Toolrooms, inspection benches and training workshops need to measure heights and steps on a workpiece standing on a surface plate, and to scribe lines on it parallel to that plate. They want a vernier height gauge: one hand tool that does both jobs, needs no power and stays true for years.

The user moves the head near a height, trims it to the last fiftieth of a millimetre, locks it and pushes the gauge across the plate. The point meets steel and cast iron all day, at up to 10 N with a hand on the foot. Oil, fine chips and damp hands are normal. The point will be resharpened, so users must be able to reset zero without disturbing the gauge's squareness.

We expect to sell 3,000 a year at a middle price: cost matters, but not at the expense of accuracy. We are a measuring-tool maker with general machining, grinding, heat treatment, finishing and assembly. Regular suppliers offer castings, forgings, pressings, mouldings, powder parts, springs, bar and standard fasteners.

| Need | Target or limit |
| --- | --- |
| Range above the plate | 0 to 300 mm |
| Reading | 0.02 mm |
| Error at zero | 0.02 mm at most |
| Foot | ISO 13225; contact faces in one plane within 0.005 mm |
| Height overall | 500 mm at most |
| Plan, with scriber | 230 x 60 mm at most |
| Mass | 2.5 kg at most |
| Point ahead of the foot | 70 mm at least |
| Point beyond its support | 25 mm at least |
| Fine setting | over 5 mm at least |
| Raising the free head | 15 N at most; it must not sink when released |
| Locked head | holds 30 N along its travel |
| Test indicator | accepts a clamp with a 6 mm bore |

The designer's answer:

**What the point does to the gauge**

The point has to stand well ahead of the foot, so every force on it has a long lever. I put it 103 mm from the beam's centre. A vertical 10 N there puts 10 × 103 = 1,030 N·mm into the beam. The worst case is a reading of 300 mm, with the most free beam below the head. The head must also slide freely, yet neither sink nor rock.

**A flat beam**

A round column of equal stiffness in the scriber's plane would be about 18 mm across. It would hold roughly twice the steel, and need a key against turning and a flat for the scale. I choose a flat bar, 22 × 6 mm, standing on edge to the load. At 300 mm about 303 mm of it is free, and its second moment is about 5,040 mm⁴. Bending of the beam alone then lifts the point 1,030 × 303 × 103 / (210,000 × 5,040) = 0.03 mm under 10 N. A 16 mm bar would give 0.08 mm.

The beam is C45 steel: sawn flat bar, rebated, induction-hardened and ground all round, then graduated and chromed. A rebate 2.5 mm wide and 0.6 mm deep along each front edge lets the head hook on without touching the scale.

**Getting down to zero**

The base is 32 mm high. A straight jaw, level with the slider's lower end, would leave a 13 mm deep scriber 19 mm above the plate. So the slider's arm drops 22 mm in front of the base's nose. At zero the slider is 3 mm above the base and the scriber touches the plate.

The jaw ends 73.5 mm from the beam's centre, which leaves 29.5 mm of scriber beyond it. The slider is investment-cast C45. Milled from a block, it would leave only about a third of the metal. The guideway is ground last and kept free of chrome.

**A foot that does not rock**

The base is cast iron, 120 × 50 mm and about 1.2 kg, which puts most of the mass low down. Sand casting suits its solid shape and asks for 1° of draft. A 3 mm relief leaves two rails 11 mm wide, which are hardened, ground and lapped together. One full-width sole would have more area to lap and could wring to the plate.

Screws into the beam's end would have only its 6 mm thickness to hold it square. Instead the foot stands 28 mm deep in a through mortise. Two M4 screws pull its ground back against the mortise wall. Once it is square, two 4 mm dowels are fitted through both pieces.

**Reading fiftieths, and resetting zero**

Fifty vernier divisions span 49 mm, so each is 0.02 mm short of a millimetre. Twenty-five over 24 mm would shorten the slider but read only 0.04 mm. The last vernier line reaches 349 mm at full height, so the main scale runs to 350 mm.

The vernier is a separate C45 plate, sawn from drawn section. Its tongue slides in a groove of the slider and is clamped from behind by two screws. Slackening them gives 0.75 mm of zero adjustment either way, and the beam stays untouched. The plate's edge stands 0.1 mm above the scale to limit parallax, and its underside clears the scale by 0.06 mm.

**No play, but no sinking**

A plain flat gib in the slider would need clearance, and the long scriber would magnify it. I use a bowed strip of 301 stainless spring steel, 0.8 mm thick, laser-cut and formed. It pushes the slider's solid wall against the beam. Its ends rest on two set screws, which adjust the force.

I estimate 21 N of preload, still to be tested. With friction of 0.17 on two faces the drag is 2 × 0.17 × 21 = 7 N, against about 3 N of head weight.

The lock screw presses the middle of the same strip, in the same direction, so locking should not shift the reading. Finger torque of 0.15 N·m on M4 gives about 0.15 / (0.2 × 0.004) = 190 N. Taking a lower friction of 0.14 on the two faces, to be safe, that holds about 50 N.

**Trimming the last fraction**

With a pinion of 6 mm pitch diameter on a rack, 0.02 mm would be less than half a degree. I put a small carriage above the slider instead. It locks to the beam and holds a thumbwheel captive on an M4 × 0.5 stud. Now 0.02 mm is 14° of wheel, or 1.5 mm at its 12 mm rim.

The carriage is also investment-cast C45. It needs no preload, so a flat brass gib fills its gap. Wheel, stud and lock screws are turned from free-cutting steel 11SMnPb30.

**A point that can be renewed**

A hardened steel point would wear on cast iron. The scriber is an investment-cast C45 shank with a brazed tungsten carbide tip, and only the tip reaches the measuring plane. Tip and shank are finished together so that the measuring face is parallel to the seat. Two M2.5 screws hold the shank under the jaw.

A 6 mm stem in the shank's tail takes the indicator clamp. To use it, the inner screw comes out and the scriber swings half round on the outer one. The point then clears the base by 4 mm.

**Bought parts and assembly**

Bought parts are the cap screws, dowels, dog-point set screws, and a stop screw with its lock washer.

1. Braze the tip to the shank, finish them together and fit the stem.
2. Screw the beam into the base, square it and dowel it.
3. Fit the vernier plate, gibs and screws to slider and carriage.
4. Pass the slider, then the carriage, over the beam's top.
5. Put the wheel in its slot and screw the stud through it into the slider.
6. Fit the stop screw, then the scriber, and set zero on a plate.

**Check against the brief**

| Need | Verdict |
| --- | --- |
| Range | Met: 0 to 300 mm. At the top the gap between slider and carriage must be 4.2 mm or less |
| Reading | Met: 0.02 mm |
| Error at zero | To be tested after setting; adjustment is ±0.75 mm |
| Foot | To be tested; the rails are toleranced to 0.005 mm |
| Height | Met: 441 mm |
| Plan | Met: 202 × 50 mm |
| Mass | Met: about 2.0 kg |
| Ahead of the foot | Met: 82 mm |
| Beyond the support | Met: 29.5 mm |
| Fine setting | Met: 6.0 mm, also around 300 mm; 5.3 mm with the vernier plate at the top of its adjustment |
| Raising force, no sinking | To be tested; about 10 N up, with 7 N of drag against 3 N of weight |
| Locked hold | To be tested; about 50 N |
| Indicator | Met: 6 mm stem |
| Years of use with oil, chips and damp hands | Not shown; wear and rust on the bare guideway and rails must be tested before release |
| Middle price | Not costed; casting, grinding and assembly have to be priced at 3,000 a year |

**What I accept, and what stays open**

- The 0.03 mm lift under a vertical 10 N at full height exceeds one vernier step. Pressing the point into the work with 10 N lifts it about as much: 10 × 268² × 103 / (2 × 210,000 × 5,040). This stays open: either the beam becomes about 27 mm wide, which brings both lifts just under 0.02 mm, or a larger lift has to be agreed, as the brief sets no limit for it. Until then high lines need a light hand.
- A sideways 10 N at that height bends the thin way of the beam about 0.8 mm: 10 × 268³ / (3 × 210,000 × 375). Twist of the beam adds about 0.3 mm at the point. Both are mainly along the scribed line.
- Without a hand on it, the base lifts at about 7.5 N upward on the point: 19.6 N × 78 mm / 202 mm.
- The vernier's reading edge is only 0.04 mm thick and can be dented.
- In indicator use a single M2.5 screw clamps the scriber.

design.py (build123d, millimetres) builds the pieces and their assembly, and ends with product, the parts list, where each made piece names the folder of its shop programs.

FILE: design.py
"""Vernier height gauge, 0 to 300 mm, reading to 0.02 mm.

Pieces are drawn as the gauge stands in use: z up the beam, the scriber toward -x, the scales toward -y.
"""
from math import atan2, copysign, cos, radians, sin, tan

from build123d import *


M2, M2_5, M3, M4 = 2, 2.5, 3, 4
PITCH = {M2: 0.4, M2_5: 0.45, M3: 0.5, M4: 0.7}  # ISO 261 coarse
CLEARANCE = {M2: 2.4, M2_5: 2.9, M4: 4.5}  # ISO 273 medium
DRILL_POINT = 140
PLAY, GROUND_PLAY = 0.08, 0.04  # on cut and on ground faces, before plating
EDGE = 0.3

# Base, cast in one with the two rails of its sole (ISO 13225 datum face)
BASE_NOSE, BASE_TAIL, BASE_W, BASE_TOP = -21, 99, 50, 32
NOSE_L, NOSE_CUT = 13, 5
SHOULDER, TOP_W, TAIL_BEVEL = 24, 41, 8
DRAFT, BASE_R = 1, 0.8  # the sides lean in to leave the sand
RAIL_W, RAIL_H, RAIL_R = 11, 3, 0.5  # root radius
DIMPLE_D, DIMPLE_DEPTH, DIMPLE_PITCH = 8, 1, 40
RAIL_Y = (BASE_W - RAIL_W) / 2
DIMPLES = [(DIMPLE_PITCH * i, side * RAIL_Y) for side in (-1, 1) for i in range(3)]

# The beam's foot is fixed for good, from the back: two screws on one diagonal, two dowels on the other
FOOT_X, FOOT_Z = (-4, 6), (9, 19)
BEAM_SCREWS, DOWELS = list(zip(FOOT_X, FOOT_Z)), list(zip(FOOT_X, FOOT_Z[::-1]))
BEAM_SCREW_SEAT, BEAM_SCREW_BORE = 17.5, 8
DOWEL_D, DOWEL_L, DOWEL_TIP = 4, 20, -9  # ISO 2338
DOWEL_HOLE, DOWEL_BORE, DOWEL_FLOOR = DOWEL_D - 0.01, 5, DOWEL_TIP - 2

# Beam and main scale
BEAM_W, BEAM_T, BEAM_TOP = 22, 6, 441
BEAM_FOOT = 4
FACE_W, REBATE = 17, 0.6
SCALE_Y = -BEAM_T / 2
REBATE_Y = SCALE_Y + REBATE
SCALE_ZERO, SCALE_L, TICK_X, TICK_L = 44, 350, -7, (4.5, 6, 7.5)
TICK_W, TICK_ANGLE = 0.12, 60
TICK_DEPTH = TICK_W / 2 / tan(radians(TICK_ANGLE / 2))
STOP_Z, STOP_TAP = 436.5, 3.75

# Lock screws and gibs
LOCK_D, LOCK_L, KNOB_D, KNOB_H, KNOB_EDGE, KNOB_CROWN = M4, 11.5, 12, 7, 0.6, 1
KNURL_TEETH, KNURL_DEPTH = 60, 0.25
RELIEF_D, RELIEF_W, THREAD_LEAD = {M2_5: 1.8, M4: 3.1}, 1.5, 0.7  # the lead in pitches
GIB_W, GIB_HOLE, GIB_PAD = 4.5, 2.2, 2.8
GIB_T, GIB_L = 2, 19.5  # the carriage's flat gib bears from end to end
SPRING_T, SPRING_FLAT, SPRING_R, SPRING_SLOT = 0.8, 10, 4, 1  # the slider's bowed gib
SPRING_H = 1.6  # its pads lie on the gib screws, clear of the wall, so that these set its force

# Section shared by slider and carriage
HEAD_T, HEAD_REAR, GIB_WALL = 10, 18.5, BEAM_W / 2 + GIB_T + PLAY
WINDOW = (-4.8, 6.7)
LIP_GAP, LIP_T, LIP_CLEAR_W = 0.2, 0.6, 17.5
LIP_Y = SCALE_Y - LIP_GAP - LIP_T

# Slider, from its lower end
SLIDER_H, SLIDER_NOSE, SLIDER_BEVEL = 74.5, -22.5, 12
ARMPIT, HEEL, ARM_FOOT, JAW_END = -23.5, -27, -40, -73.5
JAW_Z, JAW_H, ARM_R = -22, 9, 0.8
SLIDER_LOCK, SLIDER_GIB_SCREW = SLIDER_H / 2, 26
KEEP_Y = REBATE_Y - GROUND_PLAY

# Vernier plate; its bevel runs down to 0.1 over the main scale
VERNIER_ZERO, VERNIER_N, VERNIER_SPAN, VERNIER_L = 9, 50, 49, (1.8, 3)
VERNIER_X, VERNIER_BEVEL = -10, 20
VERNIER_GAP, VERNIER_EDGE_Y = 0.06, SCALE_Y - 0.1
# Its tongue slides in a groove of the slider to set the zero; two screws from the back clamp it in its slots
TONGUE_X, TONGUE_Y, TONGUE_T, GROOVE_X, GROOVE_W = (-14.7, -11.3), -3.5, 2.35, -15, 2.5
VERNIER_SCREWS = [(-13, SLIDER_LOCK + side * SLIDER_GIB_SCREW) for side in (-1, 1)]
VERNIER_SLOT_L, VERNIER_SLOT_W, VERNIER_SLOT_DEPTH, VERNIER_BORE_DEPTH = 2.5, 1.5, 0.7, 1.5

# Carriage, from its lower end, and fine feed
CARRIAGE_H, CARRIAGE_NOSE, CARRIAGE_BEVEL, CARRIAGE_CHAMFER = 20, -23, 15, 2
CARRIAGE_LOCK, CARRIAGE_GIB_SCREW = 9, 16.5
SLOT_W, SLOT_END = 8, -12.5
WHEEL_D, WHEEL_W, FEED_X = 12, SLOT_W - 0.06, -19
FEED_D, FEED_PITCH = M4, 0.5  # ISO 261 fine
STUD_L, STUD_HEAD, STUD_SLOT = 20, (5, 2.5), (1, 1)
STUD_END, STUD_IN, STUD_TAP = M2_5, 5, 6  # this end passes through the wheel, and is tightened to its shoulder
STUD_HOLE, STUD_HEAD_HOLE = 4.8, 5.8

# Scriber, from its measuring face
SCRIBER_W, SCRIBER_H, SHANK_Z = 9, 13, 4.5
POINT_X, POINT_ANGLE, SCRIBER_TAIL = -103, 27, -36.5
CRANK_X, CRANK_Z, CRANK_R, CHIN_Z = -76, 2.2, 2, 0.8
TIP_L, TIP_T, TIP_LAP = 10.5, 2.5, 4.5  # carbide
SCRIBER_HOLES, SCRIBER_BORE, SCRIBER_SEAT = (-64, -51.5), 5, 7.5
JAW_TAP, JAW_CSK = 5.5, 4  # countersunk through the hard skin
# The stem takes a test indicator's 6 mm swivel clamp. For that the inner screw comes out, and the scriber is swung
# half round on the outer one and clamped by it, so that its point passes 4 clear of the base's nose
STEM_D, STEM_L = 6, 11.5
STEM_IN, STEM_TAP, STEM_Z = 6, 7.5, (SHANK_Z + SCRIBER_H) / 2  # M4 spigot

# Bought screws: thread, length, head across, head high, key
BEAM_SCREW = (M4, 20, 7, 4, 3)
SCRIBER_SCREW = (M2_5, 10, 4.5, 2.5, 2)
STOP_SCREW = (M3, 4, 5.6, 2.4, 3.2)  # pan head; the last size spans its crown and cross recess
STOP_WASHER = (3.1, 5.6, 1)  # DIN 7980: bore, across, thick
SET_SCREW_L, DOG_L = 5, 1  # ISO 4028
GIB_SCREW, VERNIER_SCREW = (M3, 2, 1.5), (M2, 1, 0.9)  # thread, dog across, key

# Setting
RANGE, READING, FEED_GAP = 300, 164, 3
SLIDER_Z = SCALE_ZERO + READING - VERNIER_ZERO
CARRIAGE_Z = SLIDER_Z + SLIDER_H + FEED_GAP

UPWARD = (Align.CENTER, Align.CENTER, Align.MIN)
DOWNWARD = (Align.CENTER, Align.CENTER, Align.MAX)


def corners(x0, y0, x1, y1):
    return [(x0, y0), (x1, y0), (x1, y1), (x0, y1)]


def turned(profile):
    """A solid of revolution about z from its (radius, z) points, closed on the axis."""
    with BuildPart() as part:
        with BuildSketch(Plane.XZ):
            Polygon((0, profile[0][1]), *profile, (0, profile[-1][1]), align=None)
        revolve(axis=Axis.Z)
    return part.part


def drilled_depth(depth, pitch):
    return depth + 2 * pitch


def blind_thread(d, depth, pitch):
    """A tapped hole down from z = 0, with its core hole and drill point."""
    core, floor = (d - pitch) / 2, -drilled_depth(depth, pitch)
    with BuildPart() as hole:
        with BuildSketch(Plane.XZ):
            Polygon((0, floor - core / tan(radians(DRILL_POINT / 2))), (core, floor), (core, -depth),
                    (d / 2, -depth), (d / 2, 0), (0, 0), align=None)
        revolve(axis=Axis.Z)
    return hole.part


def ticks(pitch, lengths):
    """Vee lines in the face y = 0, each from x = 0, stepping up z."""
    with BuildSketch(Plane.YZ) as vee:
        Polygon((TICK_DEPTH, 0), (-TICK_DEPTH, TICK_W), (-TICK_DEPTH, -TICK_W), align=None)
    return [Pos(0, 0, i * pitch) * Solid.extrude(vee.sketch.face(), (length, 0, 0)) for i, length in enumerate(lengths)]


def base_plan():
    half = [(BASE_NOSE, NOSE_CUT - BASE_W / 2), (BASE_NOSE + NOSE_L, -BASE_W / 2), (BASE_TAIL, -BASE_W / 2)]
    return half + [(x, -y) for x, y in reversed(half)]


def base_casting():
    with BuildPart() as body:
        with BuildSketch():
            Polygon(*base_plan(), align=None)
        extrude(amount=BASE_TOP, taper=DRAFT)
        with BuildSketch(Plane.YZ):
            Polygon((BASE_W / 2, SHOULDER), (BASE_W / 2, BASE_TOP), (TOP_W / 2, BASE_TOP), align=None)
            mirror(about=Plane.YZ)
        extrude(amount=BASE_TAIL, both=True, mode=Mode.SUBTRACT)
        with BuildSketch(Plane.XZ):
            Polygon((BASE_TAIL, SHOULDER), (BASE_TAIL, BASE_TOP), (BASE_TAIL - TAIL_BEVEL, BASE_TOP), align=None)
        extrude(amount=BASE_W, both=True, mode=Mode.SUBTRACT)
        fillet(body.edges().filter_by(lambda e: e.center().Z > 1), BASE_R)
    return body.part


def back_face(y, places):
    return [Plane((x, y, z), z_dir=(0, 1, 0)) for x, z in places]


def make_base():
    back = BASE_W / 2
    with BuildPart() as base:
        add(base_casting())
        with BuildSketch(Plane.YZ):
            RectangleRounded(BASE_W - 2 * RAIL_W, 2 * RAIL_H, RAIL_R)
        extrude(amount=BASE_TAIL, both=True, mode=Mode.SUBTRACT)
        with Locations(*DIMPLES):
            Cylinder(DIMPLE_D / 2, DIMPLE_DEPTH, align=UPWARD, mode=Mode.SUBTRACT)
        with Locations((0, -PLAY / 2)):  # mortise for the beam's foot
            Box(BEAM_W + PLAY, BEAM_T + PLAY, BASE_TOP, align=UPWARD, mode=Mode.SUBTRACT)
        with Locations(*back_face(back, BEAM_SCREWS)):
            CounterBoreHole(CLEARANCE[M4] / 2, BEAM_SCREW_BORE / 2, back - BEAM_SCREW_SEAT, back)
        with Locations(*back_face(back, DOWELS)):
            CounterBoreHole(DOWEL_HOLE / 2, DOWEL_BORE / 2, back - DOWEL_TIP - DOWEL_L, back - DOWEL_FLOOR)
    return base.part


def make_beam():
    with BuildPart() as beam:
        with BuildSketch(Plane.XY.offset(BEAM_FOOT)):
            Rectangle(BEAM_W, BEAM_T)
            with Locations(*[(side * BEAM_W / 2, SCALE_Y) for side in (-1, 1)]):
                Rectangle(BEAM_W - FACE_W, 2 * REBATE, mode=Mode.SUBTRACT)
            chamfer(vertices().filter_by(lambda v: abs(v.X) > FACE_W / 2 + 1), EDGE)
        extrude(amount=BEAM_TOP - BEAM_FOOT)
        with Locations(*back_face(BEAM_T / 2, BEAM_SCREWS)):
            Hole(BEAM_SCREW[0] / 2)
        with Locations(*back_face(BEAM_T / 2, DOWELS)):
            Hole(DOWEL_HOLE / 2)
        with Locations(*back_face(BEAM_T / 2, [(0, STOP_Z)])):
            add(blind_thread(M3, STOP_TAP, PITCH[M3]), mode=Mode.SUBTRACT)
        with Locations((TICK_X, SCALE_Y, SCALE_ZERO)):
            add(ticks(1, [TICK_L[(i % 5 == 0) + (i % 10 == 0)] for i in range(SCALE_L + 1)]), mode=Mode.SUBTRACT)
    return beam.part


def window_side(x, bevel):
    """One side of the opening over the scale: a lip's edge at x, and its bevel."""
    run = (HEAD_T / 2 + LIP_Y + 1) / tan(radians(bevel))
    return [(x + copysign(run, x), -HEAD_T / 2 - 1), (x, LIP_Y), (x, BEAM_T / 2)]


SLIDER_WINDOW = window_side(WINDOW[1], SLIDER_BEVEL) + [(VERNIER_X, BEAM_T / 2), (VERNIER_X, -HEAD_T / 2 - 1)]
CARRIAGE_WINDOW = window_side(WINDOW[1], CARRIAGE_BEVEL) + window_side(WINDOW[0], CARRIAGE_BEVEL)[::-1]


def channel(length, window, play):
    """The way for beam and gib: it bears in the rebates, and the lips clear the scale."""
    with BuildPart() as way:
        with BuildSketch():
            Polygon(*corners(-BEAM_W / 2, REBATE_Y - play, GIB_WALL, BEAM_T / 2), align=None)
            Polygon(*corners(-LIP_CLEAR_W / 2, SCALE_Y - LIP_GAP, LIP_CLEAR_W / 2, 0), align=None)
            Polygon(*window, align=None)
        extrude(amount=length)
    return way.part


def rear_face(*heights):
    return [Plane((HEAD_REAR, 0, z), z_dir=(1, 0, 0)) for z in heights]


def slider_outline(stock=0):
    """stock: what is left for grinding on the scriber's seat, under the jaw."""
    top, under = JAW_Z + JAW_H, JAW_Z - stock
    with BuildSketch() as outline:
        Polygon((HEAD_REAR, 0), (HEAD_REAR, SLIDER_H), (SLIDER_NOSE, SLIDER_H), (ARM_FOOT, top),
                (JAW_END, top), (JAW_END, under), (HEEL, under), (ARMPIT, 0), align=None)
        fillet(vertices().filter_by(lambda v: round(v.X, 1) in (ARMPIT, ARM_FOOT)), ARM_R)
    return outline.sketch


def make_slider():
    with BuildPart() as slider:
        with BuildSketch(Plane.XZ):
            add(slider_outline())
        extrude(amount=HEAD_T / 2, both=True)
        add(channel(SLIDER_H, SLIDER_WINDOW, GROUND_PLAY), mode=Mode.SUBTRACT)
        with BuildSketch():
            Polygon(*corners(GROOVE_X, TONGUE_Y, VERNIER_X, TONGUE_Y + GROOVE_W), align=None)
        extrude(amount=SLIDER_H, mode=Mode.SUBTRACT)
        with Locations(*back_face(HEAD_T / 2, VERNIER_SCREWS)):
            CounterBoreHole(M2 / 2, CLEARANCE[M2] / 2, VERNIER_BORE_DEPTH, HEAD_T / 2 - KEEP_Y)
        with Locations(*rear_face(SLIDER_LOCK)):
            Hole(LOCK_D / 2, HEAD_REAR - GIB_WALL)
        with Locations(*rear_face(SLIDER_LOCK - SLIDER_GIB_SCREW, SLIDER_LOCK + SLIDER_GIB_SCREW)):
            Hole(M3 / 2, HEAD_REAR - GIB_WALL)
        with Locations((FEED_X, 0, SLIDER_H)):
            add(blind_thread(STUD_END, STUD_TAP, PITCH[STUD_END]), mode=Mode.SUBTRACT)
        with Locations(*[Plane((x, 0, JAW_Z), z_dir=(0, 0, -1)) for x in SCRIBER_HOLES]):
            add(blind_thread(M2_5, JAW_TAP, PITCH[M2_5]), mode=Mode.SUBTRACT)
            CounterSinkHole(M2_5 / 2, JAW_CSK / 2, JAW_TAP, counter_sink_angle=90)
    return slider.part


def vernier_section(stock=0):
    """stock: what is left for grinding. The middle step of its back keeps the slider in the beam's rebate."""
    (end, root), step, edge = TONGUE_X, -LIP_CLEAR_W / 2, WINDOW[0]
    front, back, keep, under = TONGUE_Y - stock, TONGUE_Y + TONGUE_T, KEEP_Y + stock, SCALE_Y - VERNIER_GAP + stock
    bevel = [(x, VERNIER_EDGE_Y - stock - (edge - x) * tan(radians(VERNIER_BEVEL))) for x in (VERNIER_X, edge)]
    return [(end, back), (end, front), (VERNIER_X, front), *bevel, (edge, under), (step, under), (step, keep), (root, keep), (root, back)]


def make_vernier_plate():
    with BuildPart() as plate:
        with BuildSketch():
            Polygon(*vernier_section(), align=None)
        extrude(amount=SLIDER_H)
        with BuildSketch(Plane.XZ.offset(-TONGUE_Y - TONGUE_T)):
            with Locations(*VERNIER_SCREWS):
                SlotOverall(VERNIER_SLOT_L, VERNIER_SLOT_W, rotation=90)
        extrude(amount=VERNIER_SLOT_DEPTH, mode=Mode.SUBTRACT)
        with Locations(Pos(WINDOW[0], VERNIER_EDGE_Y, VERNIER_ZERO) * Rot(Z=VERNIER_BEVEL) * Pos(TICK_W, 0)):
            add(ticks(VERNIER_SPAN / VERNIER_N, [-VERNIER_L[i % 5 == 0] - TICK_W for i in range(VERNIER_N + 1)]), mode=Mode.SUBTRACT)
    return plate.part


def make_carriage():
    with BuildPart() as carriage:
        with BuildSketch(Plane.XZ):
            Polygon(*corners(CARRIAGE_NOSE, 0, HEAD_REAR, CARRIAGE_H), align=None)
            with Locations((CARRIAGE_NOSE, CARRIAGE_H / 2)):
                Rectangle(2 * (SLOT_END - CARRIAGE_NOSE), SLOT_W, mode=Mode.SUBTRACT)
        extrude(amount=HEAD_T / 2, both=True)
        chamfer(carriage.edges().group_by(Axis.X)[0].group_by(Axis.Y)[0], CARRIAGE_CHAMFER)
        add(channel(CARRIAGE_H, CARRIAGE_WINDOW, PLAY), mode=Mode.SUBTRACT)
        with Locations(*rear_face(CARRIAGE_LOCK)):
            Hole(LOCK_D / 2, HEAD_REAR - GIB_WALL)
        with Locations(*rear_face(CARRIAGE_GIB_SCREW)):
            Hole(M3 / 2, HEAD_REAR - GIB_WALL)
        with Locations((FEED_X, 0, CARRIAGE_H)):
            CounterBoreHole(STUD_HOLE / 2, STUD_HEAD_HOLE / 2, CARRIAGE_H / 2)
    return carriage.part


def spring_line():
    """The strip's middle line (x, z): the hump lies on the beam, a pad at each end on a gib screw."""
    low, high = SPRING_T / 2, SPRING_H - SPRING_T / 2
    half = [(low, SPRING_FLAT / 2), (high, SLIDER_GIB_SCREW - GIB_PAD), (high, SLIDER_GIB_SCREW + GIB_PAD)]
    return [(x, -z) for x, z in reversed(half)] + half


def make_slider_gib():
    line = [(x, 0, z) for x, z in spring_line()]
    with BuildPart() as gib:
        with BuildLine():
            FilletPolyline(*line, radius=SPRING_R + SPRING_T / 2)
        with BuildSketch(Plane(line[0])):
            Rectangle(SPRING_T, GIB_W)
        sweep()
        with BuildSketch(Plane.YZ):  # the gib screws' dog points locate it
            with Locations((0, SLIDER_GIB_SCREW)):
                Circle(GIB_HOLE / 2)
            with Locations((0, -SLIDER_GIB_SCREW)):
                SlotCenterToCenter(SPRING_SLOT, GIB_HOLE, rotation=90)
        extrude(amount=GIB_WALL, mode=Mode.SUBTRACT)
    return gib.part


def make_carriage_gib():
    with BuildPart() as gib:
        with BuildSketch(Plane.YZ):
            with Locations((0, CARRIAGE_H / 2)):
                Rectangle(GIB_W, GIB_L)
            with Locations((0, CARRIAGE_GIB_SCREW)):
                Circle(GIB_HOLE / 2, mode=Mode.SUBTRACT)
        extrude(amount=GIB_T)
    return gib.part


def spigot(d, length, top=0, pitch=None):
    """A threaded shank down from z = top, with its lead and relief."""
    lead = THREAD_LEAD * (pitch or PITCH[d])
    return [(d / 2 - lead, top - length), (d / 2, top - length + lead), (d / 2, top - RELIEF_W),
            (RELIEF_D[d] / 2, top - RELIEF_W), (RELIEF_D[d] / 2, top)]


def drum(d, height, edge):
    """A cylinder up from z = 0 with both edges chamfered."""
    return [(d / 2 - edge, 0), (d / 2, edge), (d / 2, height - edge), (d / 2 - edge, height)]


def knurl(d, height):
    """The grooves of a straight knurl, DIN 82 RAA."""
    with BuildPart() as grooves:
        with BuildSketch():
            with PolarLocations(d / 2, KNURL_TEETH):
                RegularPolygon(KNURL_DEPTH, 4)
        extrude(amount=height)
    return grooves.part


def make_lock_screw():
    with BuildPart() as screw:
        with BuildSketch(Plane.XZ):
            with BuildLine():
                side = Polyline((0, KNOB_H), (0, -LOCK_L), *spigot(LOCK_D, LOCK_L), (KNOB_D / 2 - KNOB_EDGE, 0),
                                (KNOB_D / 2, KNOB_EDGE), (KNOB_D / 2, KNOB_H - KNOB_CROWN))
                TangentArc(side @ 0, side @ 1, tangent=(1, 0))
            make_face()
        revolve(axis=Axis.Z)
        add(knurl(KNOB_D, KNOB_H), mode=Mode.SUBTRACT)
    return screw.part


def make_thumbwheel():
    with BuildPart() as wheel:
        add(turned(drum(WHEEL_D, WHEEL_W, KNOB_EDGE)))
        add(knurl(WHEEL_D, WHEEL_W), mode=Mode.SUBTRACT)
        Hole(FEED_D / 2)
    return wheel.part


def make_feed_stud():
    with BuildPart() as stud:
        add(turned(spigot(STUD_END, STUD_IN, -STUD_L) + spigot(FEED_D, STUD_L, pitch=FEED_PITCH) + drum(*STUD_HEAD, EDGE)))
        with Locations((0, 0, STUD_HEAD[1])):
            Box(STUD_HEAD[0] + 1, *STUD_SLOT, align=DOWNWARD, mode=Mode.SUBTRACT)
    return stud.part


def make_stem():
    return turned(spigot(M4, STEM_IN) + drum(STEM_D, STEM_L, EDGE))


def on_point(z):
    """Where the scriber's bevel reaches height z."""
    return POINT_X + z / tan(radians(POINT_ANGLE)), z


def scriber_outline(stock=0):
    """stock: what is left for grinding on the top and on the tip's seat."""
    seat, nose = POINT_X + TIP_L, POINT_X + TIP_L - TIP_LAP
    with BuildSketch() as outline:
        Polygon((SCRIBER_TAIL, SHANK_Z), (SCRIBER_TAIL, SCRIBER_H + stock), on_point(SCRIBER_H + stock),
                (nose, (nose - POINT_X) * tan(radians(POINT_ANGLE))), (nose, TIP_T - stock), (seat, TIP_T - stock),
                (seat, CHIN_Z), (CRANK_X, CRANK_Z), (CRANK_X, SHANK_Z), align=None)
        fillet(vertices().sort_by_distance((CRANK_X, SHANK_Z))[0], CRANK_R)
    return outline.sketch


def make_scriber():
    with BuildPart() as scriber:
        with BuildSketch(Plane.XZ):
            add(scriber_outline())
        extrude(amount=SCRIBER_W / 2, both=True)
        with Locations(*[Plane((x, 0, SHANK_Z), z_dir=(0, 0, -1)) for x in SCRIBER_HOLES]):
            CounterBoreHole(CLEARANCE[M2_5] / 2, SCRIBER_BORE / 2, SCRIBER_SEAT - SHANK_Z)
        with Locations(Plane((SCRIBER_TAIL, 0, STEM_Z), z_dir=(1, 0, 0))):
            add(blind_thread(M4, STEM_TAP, PITCH[M4]), mode=Mode.SUBTRACT)
    return scriber.part


def make_scriber_tip():
    with BuildPart() as tip:
        with BuildSketch(Plane.XZ):
            Polygon((0, 0), (TIP_L, 0), (TIP_L, TIP_T), (TIP_T / tan(radians(POINT_ANGLE)), TIP_T), align=None)
        extrude(amount=SCRIBER_W / 2, both=True)
    return tip.part


def make_cap_screw(d, length, head_d, head_h, key):
    with BuildPart() as screw:
        Cylinder(head_d / 2, head_h, align=UPWARD)
        Cylinder(d / 2, length, align=DOWNWARD)
        with BuildSketch(Plane.XY.offset(head_h)):
            RegularPolygon(key / 2, 6, major_radius=False)
        extrude(amount=-0.55 * head_h, mode=Mode.SUBTRACT)
    return screw.part


def make_dowel():
    return turned(drum(DOWEL_D, DOWEL_L, DOWEL_D / 10))


def make_pan_screw(d, length, head_d, head_h, crown):
    with BuildPart() as screw:
        Cylinder(head_d / 2, head_h, align=UPWARD)
        fillet(edges().sort_by(Axis.Z)[-1], (head_d - crown) / 2)
        Cylinder(d / 2, length, align=DOWNWARD)
        with BuildSketch(Plane.XY.offset(head_h)):
            for turn in (0, 90):
                Rectangle(0.9 * crown, 0.2 * crown, rotation=turn)
        extrude(amount=-0.6 * head_h, mode=Mode.SUBTRACT)
    return screw.part


def make_washer(bore, across, thick):
    with BuildPart() as washer:
        Cylinder(across / 2, thick, align=UPWARD)
        Hole(bore / 2)
    return washer.part


def make_set_screw(d, dog_d, key):
    with BuildPart() as screw:
        Cylinder(d / 2, SET_SCREW_L - DOG_L, align=UPWARD)
        Cylinder(dog_d / 2, DOG_L, align=DOWNWARD)
        with BuildSketch(Plane.XY.offset(SET_SCREW_L - DOG_L)):
            RegularPolygon(key / 2, 6, major_radius=False)
        extrude(amount=-2, mode=Mode.SUBTRACT)
    return screw.part


REST_Y = BASE_W / 2 - SHOULDER * tan(radians(DRAFT))
STOP_Y = BEAM_T / 2 + STOP_WASHER[2]
LEAN = atan2(REST_Y - STOP_Y - STOP_SCREW[3], STOP_Z + STOP_SCREW[4] / 2 - SHOULDER)
REAR, BACK, UP = Vector(0, -1, 0), Vector(-sin(LEAN), 0, -cos(LEAN)), Vector(cos(LEAN), 0, -sin(LEAN))
LYING = Plane((0, 0, 0), REAR, UP).location * Pos(0, -REST_Y, -SHOULDER)
TO_REAR, TO_BACK, TO_SOLE = Rot(Y=90), Rot(X=-90), Rot(X=180)


def at(x=0, y=0, z=0):
    return LYING * Pos(x, y, z)


def point(x=0, y=0, z=0):
    return at(x, y, z).position


def thread(male, d, start, end, pitch=None):
    return {"male": male, "d": d, "pitch": pitch or PITCH[d], "from": start, "to": end}


def face(x, y, z, place, **more):
    return {"at": [x, y, z], "place": place, **more}


def limits(datums, *features):
    return {"general": "ISO 2768-mK", "datums": datums, "features": list(features)}


if __name__ == "__main__":
    lock_screw, dowel = make_lock_screw(), make_dowel()
    gib_screw, vernier_screw = make_set_screw(*GIB_SCREW), make_set_screw(*VERNIER_SCREW)
    beam_screw, scriber_screw = make_cap_screw(*BEAM_SCREW), make_cap_screw(*SCRIBER_SCREW)
    slider_lock, carriage_lock = SLIDER_Z + SLIDER_LOCK, CARRIAGE_Z + CARRIAGE_LOCK
    gib_screws = [*[(BEAM_W / 2 + SPRING_H, slider_lock + side * SLIDER_GIB_SCREW) for side in (-1, 1)],
                  (GIB_WALL, CARRIAGE_Z + CARRIAGE_GIB_SCREW)]
    wheel_z, stud_z = CARRIAGE_Z + (CARRIAGE_H - WHEEL_W) / 2, SLIDER_Z + SLIDER_H + STUD_L
    vernier_screw_y = TONGUE_Y + TONGUE_T - VERNIER_SLOT_DEPTH + DOG_L
    assembly = Compound(children=[
        at() * make_base(),  # Base-1
        at() * make_beam(),  # Beam-1
        *[at(x, BEAM_SCREW_SEAT, z) * TO_BACK * beam_screw for x, z in BEAM_SCREWS],  # Beam screw
        *[at(x, DOWEL_TIP, z) * TO_BACK * dowel for x, z in DOWELS],  # Dowel
        at(0, BEAM_T / 2, STOP_Z) * TO_BACK * make_washer(*STOP_WASHER),  # Stop washer-1
        at(0, STOP_Y, STOP_Z) * TO_BACK * make_pan_screw(*STOP_SCREW),  # Stop screw-1
        at(z=SLIDER_Z) * make_slider(),  # Slider-1
        at(z=SLIDER_Z) * make_vernier_plate(),  # Vernier plate-1
        *[at(x, vernier_screw_y, SLIDER_Z + z) * TO_BACK * vernier_screw for x, z in VERNIER_SCREWS],  # Vernier screw
        at(z=CARRIAGE_Z) * make_carriage(),  # Carriage-1
        at(BEAM_W / 2, 0, slider_lock) * make_slider_gib(),  # Slider gib spring-1
        at(BEAM_W / 2, 0, CARRIAGE_Z) * make_carriage_gib(),  # Carriage gib-1
        *[at(x, 0, z) * TO_REAR * gib_screw for x, z in gib_screws],  # Gib screw
        at(BEAM_W / 2 + SPRING_T + LOCK_L, 0, slider_lock) * TO_REAR * lock_screw,  # Lock screw-1
        at(BEAM_W / 2 + GIB_T + LOCK_L, 0, carriage_lock) * TO_REAR * lock_screw,  # Lock screw-2
        at(FEED_X, 0, wheel_z) * make_thumbwheel(),  # Thumbwheel-1
        at(FEED_X, 0, stud_z) * make_feed_stud(),  # Feed stud-1
        at(z=READING) * make_scriber(),  # Scriber-1
        at(POINT_X, 0, READING) * make_scriber_tip(),  # Scriber tip-1
        *[at(x, 0, READING + SCRIBER_SEAT) * TO_SOLE * scriber_screw for x in SCRIBER_HOLES],  # Scriber screw
        at(SCRIBER_TAIL, 0, READING + STEM_Z) * TO_REAR * make_stem(),  # Indicator stem-1
    ])

    lowest, highest = BASE_TOP - SLIDER_Z, STOP_Z - STOP_SCREW[2] / 2 - CARRIAGE_Z - CARRIAGE_H
    feed = [wheel_z + WHEEL_W - stud_z, FEED_GAP]
    feed_rate = -FEED_PITCH / 360
    free, off = 180, 11 * 360  # half a turn frees a lock screw, eleven take it out
    turning_steel = "free-cutting steel 11SMnPb30"
    rebate_x, slot_z = (BEAM_W + FACE_W) / 4, (CARRIAGE_H - SLOT_W) / 2
    way = [[0, BEAM_T / 2, slot_z], [-BEAM_W / 2, 0, slot_z]]  # the channel's floor and guiding wall
    product = {
        "name": "Vernier height gauge 0-300 mm",
        "yearly": 3000,
        "pieces": {
            "Base": {"folder": "base", "material": "cast iron", "finish": "#969995 paint"},  # hammer finish
            "Beam": {"folder": "beam", "material": "steel C45", "finish": "satin chrome"},
            "Slider": {"folder": "slider", "material": "steel C45", "finish": "satin chrome", "threads": [
                thread(False, LOCK_D, (HEAD_REAR, 0, SLIDER_LOCK), (GIB_WALL, 0, SLIDER_LOCK)),
                thread(False, STUD_END, (FEED_X, 0, SLIDER_H), (FEED_X, 0, SLIDER_H - STUD_TAP))]},
            "Vernier plate": {"folder": "vernier_plate", "material": "steel C45", "finish": "satin chrome"},
            "Carriage": {"folder": "carriage", "material": "steel C45", "finish": "satin chrome", "threads": [
                thread(False, LOCK_D, (HEAD_REAR, 0, CARRIAGE_LOCK), (GIB_WALL, 0, CARRIAGE_LOCK))]},
            "Slider gib spring": {"folder": "slider_gib", "material": "stainless spring steel 301", "finish": "stainless steel", "flexible": True},
            "Carriage gib": {"folder": "carriage_gib", "material": "brass C360", "finish": "brass"},
            "Lock screw": {"folder": "lock_screw", "material": turning_steel, "finish": "nickel", "threads": [
                thread(True, LOCK_D, (0, 0, -RELIEF_W), (0, 0, -LOCK_L))]},
            "Thumbwheel": {"folder": "thumbwheel", "material": turning_steel, "finish": "nickel", "threads": [
                thread(False, FEED_D, (0, 0, 0), (0, 0, WHEEL_W), FEED_PITCH)]},
            "Feed stud": {"folder": "feed_stud", "material": turning_steel, "finish": "blackened steel", "threads": [
                thread(True, FEED_D, (0, 0, -RELIEF_W), (0, 0, -STUD_L), FEED_PITCH),
                thread(True, STUD_END, (0, 0, -STUD_L - RELIEF_W), (0, 0, -STUD_L - STUD_IN))]},
            "Scriber": {"folder": "scriber", "material": "steel C45", "finish": "satin chrome", "threads": [
                thread(False, M4, (SCRIBER_TAIL, 0, STEM_Z), (SCRIBER_TAIL - STEM_TAP, 0, STEM_Z))]},
            "Scriber tip": {"folder": "scriber_tip", "material": "tungsten carbide", "finish": "ground steel"},
            "Indicator stem": {"folder": "indicator_stem", "material": turning_steel, "finish": "blackened steel", "threads": [
                thread(True, M4, (0, 0, -RELIEF_W), (0, 0, -STEM_IN))]},
            "Dowel": {"bought": "ISO2338 4x20"},
            "Beam screw": {"bought": "ISO4762 M4x20", "finish": "blackened steel"},
            "Stop screw": {"bought": "ISO7045 M3x4", "finish": "blackened steel"},
            "Stop washer": {"bought": "spring lock washer DIN 7980 size 3", "material": "spring steel", "finish": "blackened steel"},
            "Scriber screw": {"bought": "ISO4762 M2.5x10", "finish": "blackened steel"},
            "Gib screw": {"bought": "dog point set screw ISO 4028 M3x5", "material": "steel", "finish": "blackened steel", "threads": [
                thread(True, M3, (0, 0, 0), (0, 0, SET_SCREW_L - DOG_L))]},
            "Vernier screw": {"bought": "dog point set screw ISO 4028 M2x5", "material": "steel", "finish": "blackened steel", "threads": [
                thread(True, M2, (0, 0, 0), (0, 0, SET_SCREW_L - DOG_L))]},
        },
        "bodies": {
            "frame": ["Base-1", "Beam-1"],
            "carriage": ["Carriage-1", "Carriage gib-1", "Gib screw-3"],
            "slider": ["Slider-1", "Slider gib spring-1", "Gib screw-1", "Gib screw-2", "Feed stud-1", "Scriber-1",
                       "Scriber tip-1", "Scriber screw-1", "Scriber screw-2", "Indicator stem-1",
                       "Vernier plate-1", "Vernier screw-1", "Vernier screw-2"],
            "wheel": ["Thumbwheel-1"],
            "slider knob": ["Lock screw-1"],
            "carriage knob": ["Lock screw-2"],
        },
        "joins": [
            ["Scriber tip-1", "Scriber-1", "solder"],  # silver-brazed, then ground and lapped as one
            *[[f"Dowel-{n}", piece, "press"] for n in (1, 2) for piece in ("Base-1", "Beam-1")],
            # screwed in with thread-locking compound, a weak one on the gib screws so that they can be reset
            ["Feed stud-1", "Slider-1", "glue"],
            ["Indicator stem-1", "Scriber-1", "glue"],
            ["Gib screw-1", "Slider-1", "glue"],
            ["Gib screw-2", "Slider-1", "glue"],
            ["Gib screw-3", "Carriage-1", "glue"],
        ],
        "joints": [
            # the slider's gib holds the head, with 7 N against its 3 N, and the lock screws clamp it
            # on a plate the scriber stops it at zero, 3 before the slider meets the base
            {"name": "height", "type": "slide", "on": "frame", "moves": "carriage", "at": point(z=CARRIAGE_Z), "axis": UP,
             "range": [lowest, highest], "after": {"slider lock": free, "carriage lock": free},
             "holds_by": ["Slider gib spring-1", "Beam-1"]},
            # the slider runs on the beam, and moves against the locked carriage
            {"name": "fine feed", "type": "slide", "on": "carriage", "moves": "slider", "at": point(z=SLIDER_Z), "axis": UP,
             "range": feed, "after": {"slider lock": free}, "holds_by": ["Slider gib spring-1", "Beam-1"]},
            {"name": "thumbwheel", "type": "hinge", "on": "carriage", "moves": "wheel", "at": point(FEED_X, 0, wheel_z), "axis": UP,
             "range": sorted(mm / feed_rate for mm in feed), "after": {"slider lock": free}},
            {"name": "slider lock", "type": "screw", "on": "slider", "moves": "slider knob", "at": point(HEAD_REAR, 0, slider_lock),
             "axis": REAR, "pitch": PITCH[LOCK_D], "range": [0, off], "comes_out": True},
            {"name": "carriage lock", "type": "screw", "on": "carriage", "moves": "carriage knob", "at": point(HEAD_REAR, 0, carriage_lock),
             "axis": REAR, "pitch": PITCH[LOCK_D], "range": [0, off], "comes_out": True},
        ],
        "couples": [{"follows": "fine feed", "drive": "thumbwheel", "ratio": feed_rate, "between": ["Feed stud-1", "Thumbwheel-1"]}],
        "stops": [
            {"joint": "height", "at": lowest, "between": ["Slider-1", "Base-1"]},
            {"joint": "height", "at": highest, "between": ["Carriage-1", "Stop screw-1"]},
            {"joint": "fine feed", "at": feed[0], "between": ["Feed stud-1", "Thumbwheel-1"]},
            {"joint": "fine feed", "at": feed[1], "between": ["Slider-1", "Carriage-1"]},
            {"joint": "slider lock", "at": 0, "between": ["Lock screw-1", "Slider gib spring-1"]},
            {"joint": "carriage lock", "at": 0, "between": ["Lock screw-2", "Carriage gib-1"]},
        ],
        "order": [  # built upright; the vernier is zeroed on a plate last
            {"group": "scriber", "steps": [
                {"put": ["Scriber-1"]},
                {"put": ["Scriber tip-1"], "from": -REAR, "travel": 15},
                {"put": ["Indicator stem-1"], "from": REAR, "travel": 15}]},
            {"put": ["Base-1"]},
            {"put": ["Beam-1"], "from": UP, "travel": 40},
            {"put": ["Beam screw-1", "Beam screw-2"], "from": BACK, "travel": 35},
            {"put": ["Dowel-1", "Dowel-2"], "from": BACK, "travel": 40},  # once the beam is square to the sole
            {"group": "slider", "steps": [
                {"put": ["Slider-1"]},
                {"put": ["Vernier plate-1", "Slider gib spring-1"], "from": UP, "travel": 80},
                {"put": ["Vernier screw-1", "Vernier screw-2"], "from": BACK, "travel": 12},
                {"put": ["Gib screw-1", "Gib screw-2", "Lock screw-1"], "from": REAR, "travel": 15}]},
            {"put": ["@slider"], "from": UP, "travel": 275},  # the beam presses the gib from its free bow to the shape drawn
            {"group": "carriage", "steps": [
                {"put": ["Carriage-1"]},
                {"put": ["Carriage gib-1"], "from": UP, "travel": 25},
                {"put": ["Gib screw-3", "Lock screw-2"], "from": REAR, "travel": 15}]},
            {"put": ["@carriage"], "from": UP, "travel": 175},
            {"put": ["Thumbwheel-1"], "from": -REAR, "travel": 20},
            {"put": ["Feed stud-1"], "from": UP, "travel": 35},  # screwed through the wheel into the slider
            {"put": ["Stop washer-1"], "from": BACK, "travel": 10},
            {"put": ["Stop screw-1"], "from": BACK, "travel": 10},
            {"put": ["@scriber"], "from": -UP, "travel": 20},
            {"put": ["Scriber screw-1", "Scriber screw-2"], "from": -UP, "travel": 20},
        ],
        "show": [
            {"move": {"slider lock": free, "carriage lock": free}, "seconds": 0.6},
            {"move": {"height": -READING}, "seconds": 1.2},
            {"move": {"height": RANGE - READING}, "seconds": 1.6},
            {"move": {"height": 2.5}, "seconds": 1},
            {"move": {"carriage lock": 0}, "seconds": 0.5},
            {"move": {"thumbwheel": -2.5 / feed_rate}, "seconds": 1.6, "steady": True},
            {"move": {"slider lock": 0}, "seconds": 0.5},
        ],
        "tolerances": {
            "Base": limits([[DIMPLE_PITCH / 2, -RAIL_Y, 0], [0, BEAM_T / 2, SHOULDER]], face(DIMPLE_PITCH / 2, RAIL_Y, 0, 0.005, ra=0.2),
                           *[{"at": [x, side * BEAM_T, z], "size": "H7"} for x, z in DOWELS for side in (-1, 1)]),
            "Beam": limits([[0, BEAM_T / 2, SLIDER_Z], [-BEAM_W / 2, 0, SLIDER_Z]], face(BEAM_W / 2, 0, SLIDER_Z, 0.01, ra=0.4),
                           *[face(side * rebate_x, REBATE_Y, SLIDER_Z, 0.005, ra=0.4) for side in (-1, 1)],
                           face(FACE_W / 4, SCALE_Y, SLIDER_Z, 0.005)),
            "Slider": limits([*way, [ARM_FOOT, 0, JAW_Z]], face(rebate_x, KEEP_Y, SLIDER_LOCK, 0.01), face(-BEAM_W / 2, TONGUE_Y, SLIDER_LOCK, 0.01),
                             face(SCRIBER_TAIL, 0, JAW_Z, 0.005, ra=0.4)),
            "Vernier plate": limits([[-BEAM_W / 2, TONGUE_Y, SLIDER_LOCK]], face(-rebate_x, KEEP_Y, SLIDER_LOCK, 0.005),
                                    face(TICK_X, SCALE_Y - VERNIER_GAP, SLIDER_LOCK, 0.005)),
            "Carriage": limits([*way, [FEED_X + FEED_D, 0, slot_z]], face(FEED_X + FEED_D, 0, slot_z + SLOT_W, 0.02), face(GIB_WALL, 0, slot_z, 0.03),
                               face(-rebate_x, REBATE_Y - PLAY, slot_z, 0.02), face(TICK_X, SCALE_Y - LIP_GAP, slot_z, 0.03)),
            "Thumbwheel": limits([[FEED_D, 0, 0]], face(FEED_D, 0, WHEEL_W, 0.02)),
            "Scriber": limits([[ARM_FOOT, 0, SCRIBER_H]], face(POINT_X + TIP_L - 1, 0, TIP_T, 0.05)),
            "Scriber tip": limits([[TIP_L - 1, 0, TIP_T]], face(TIP_L / 2, 0, 0, 0.005, ra=0.1)),  # as brazed, from the shank's top
            "together": [["Base", "Beam"]],
        },
        "spec": {
            "size": [441, 203, 51],
            "grams": 2000,
            "mates": [["Base-1", "ISO 13225 sole"], ["Indicator stem-1", "indicator stem 6"]],
            "work": [{"drive": "height", "by": "hand", "out": "height", "travel": RANGE, "newtons": 10},
                     {"drive": "thumbwheel", "by": "finger", "out": "fine feed", "travel": 5, "newtons": 15}],
            "loads": [{"on": "Scriber tip-1", "newtons": 10, "way": UP, "at": point(POINT_X + TIP_L / 2, 0, READING)}],
        },
    }
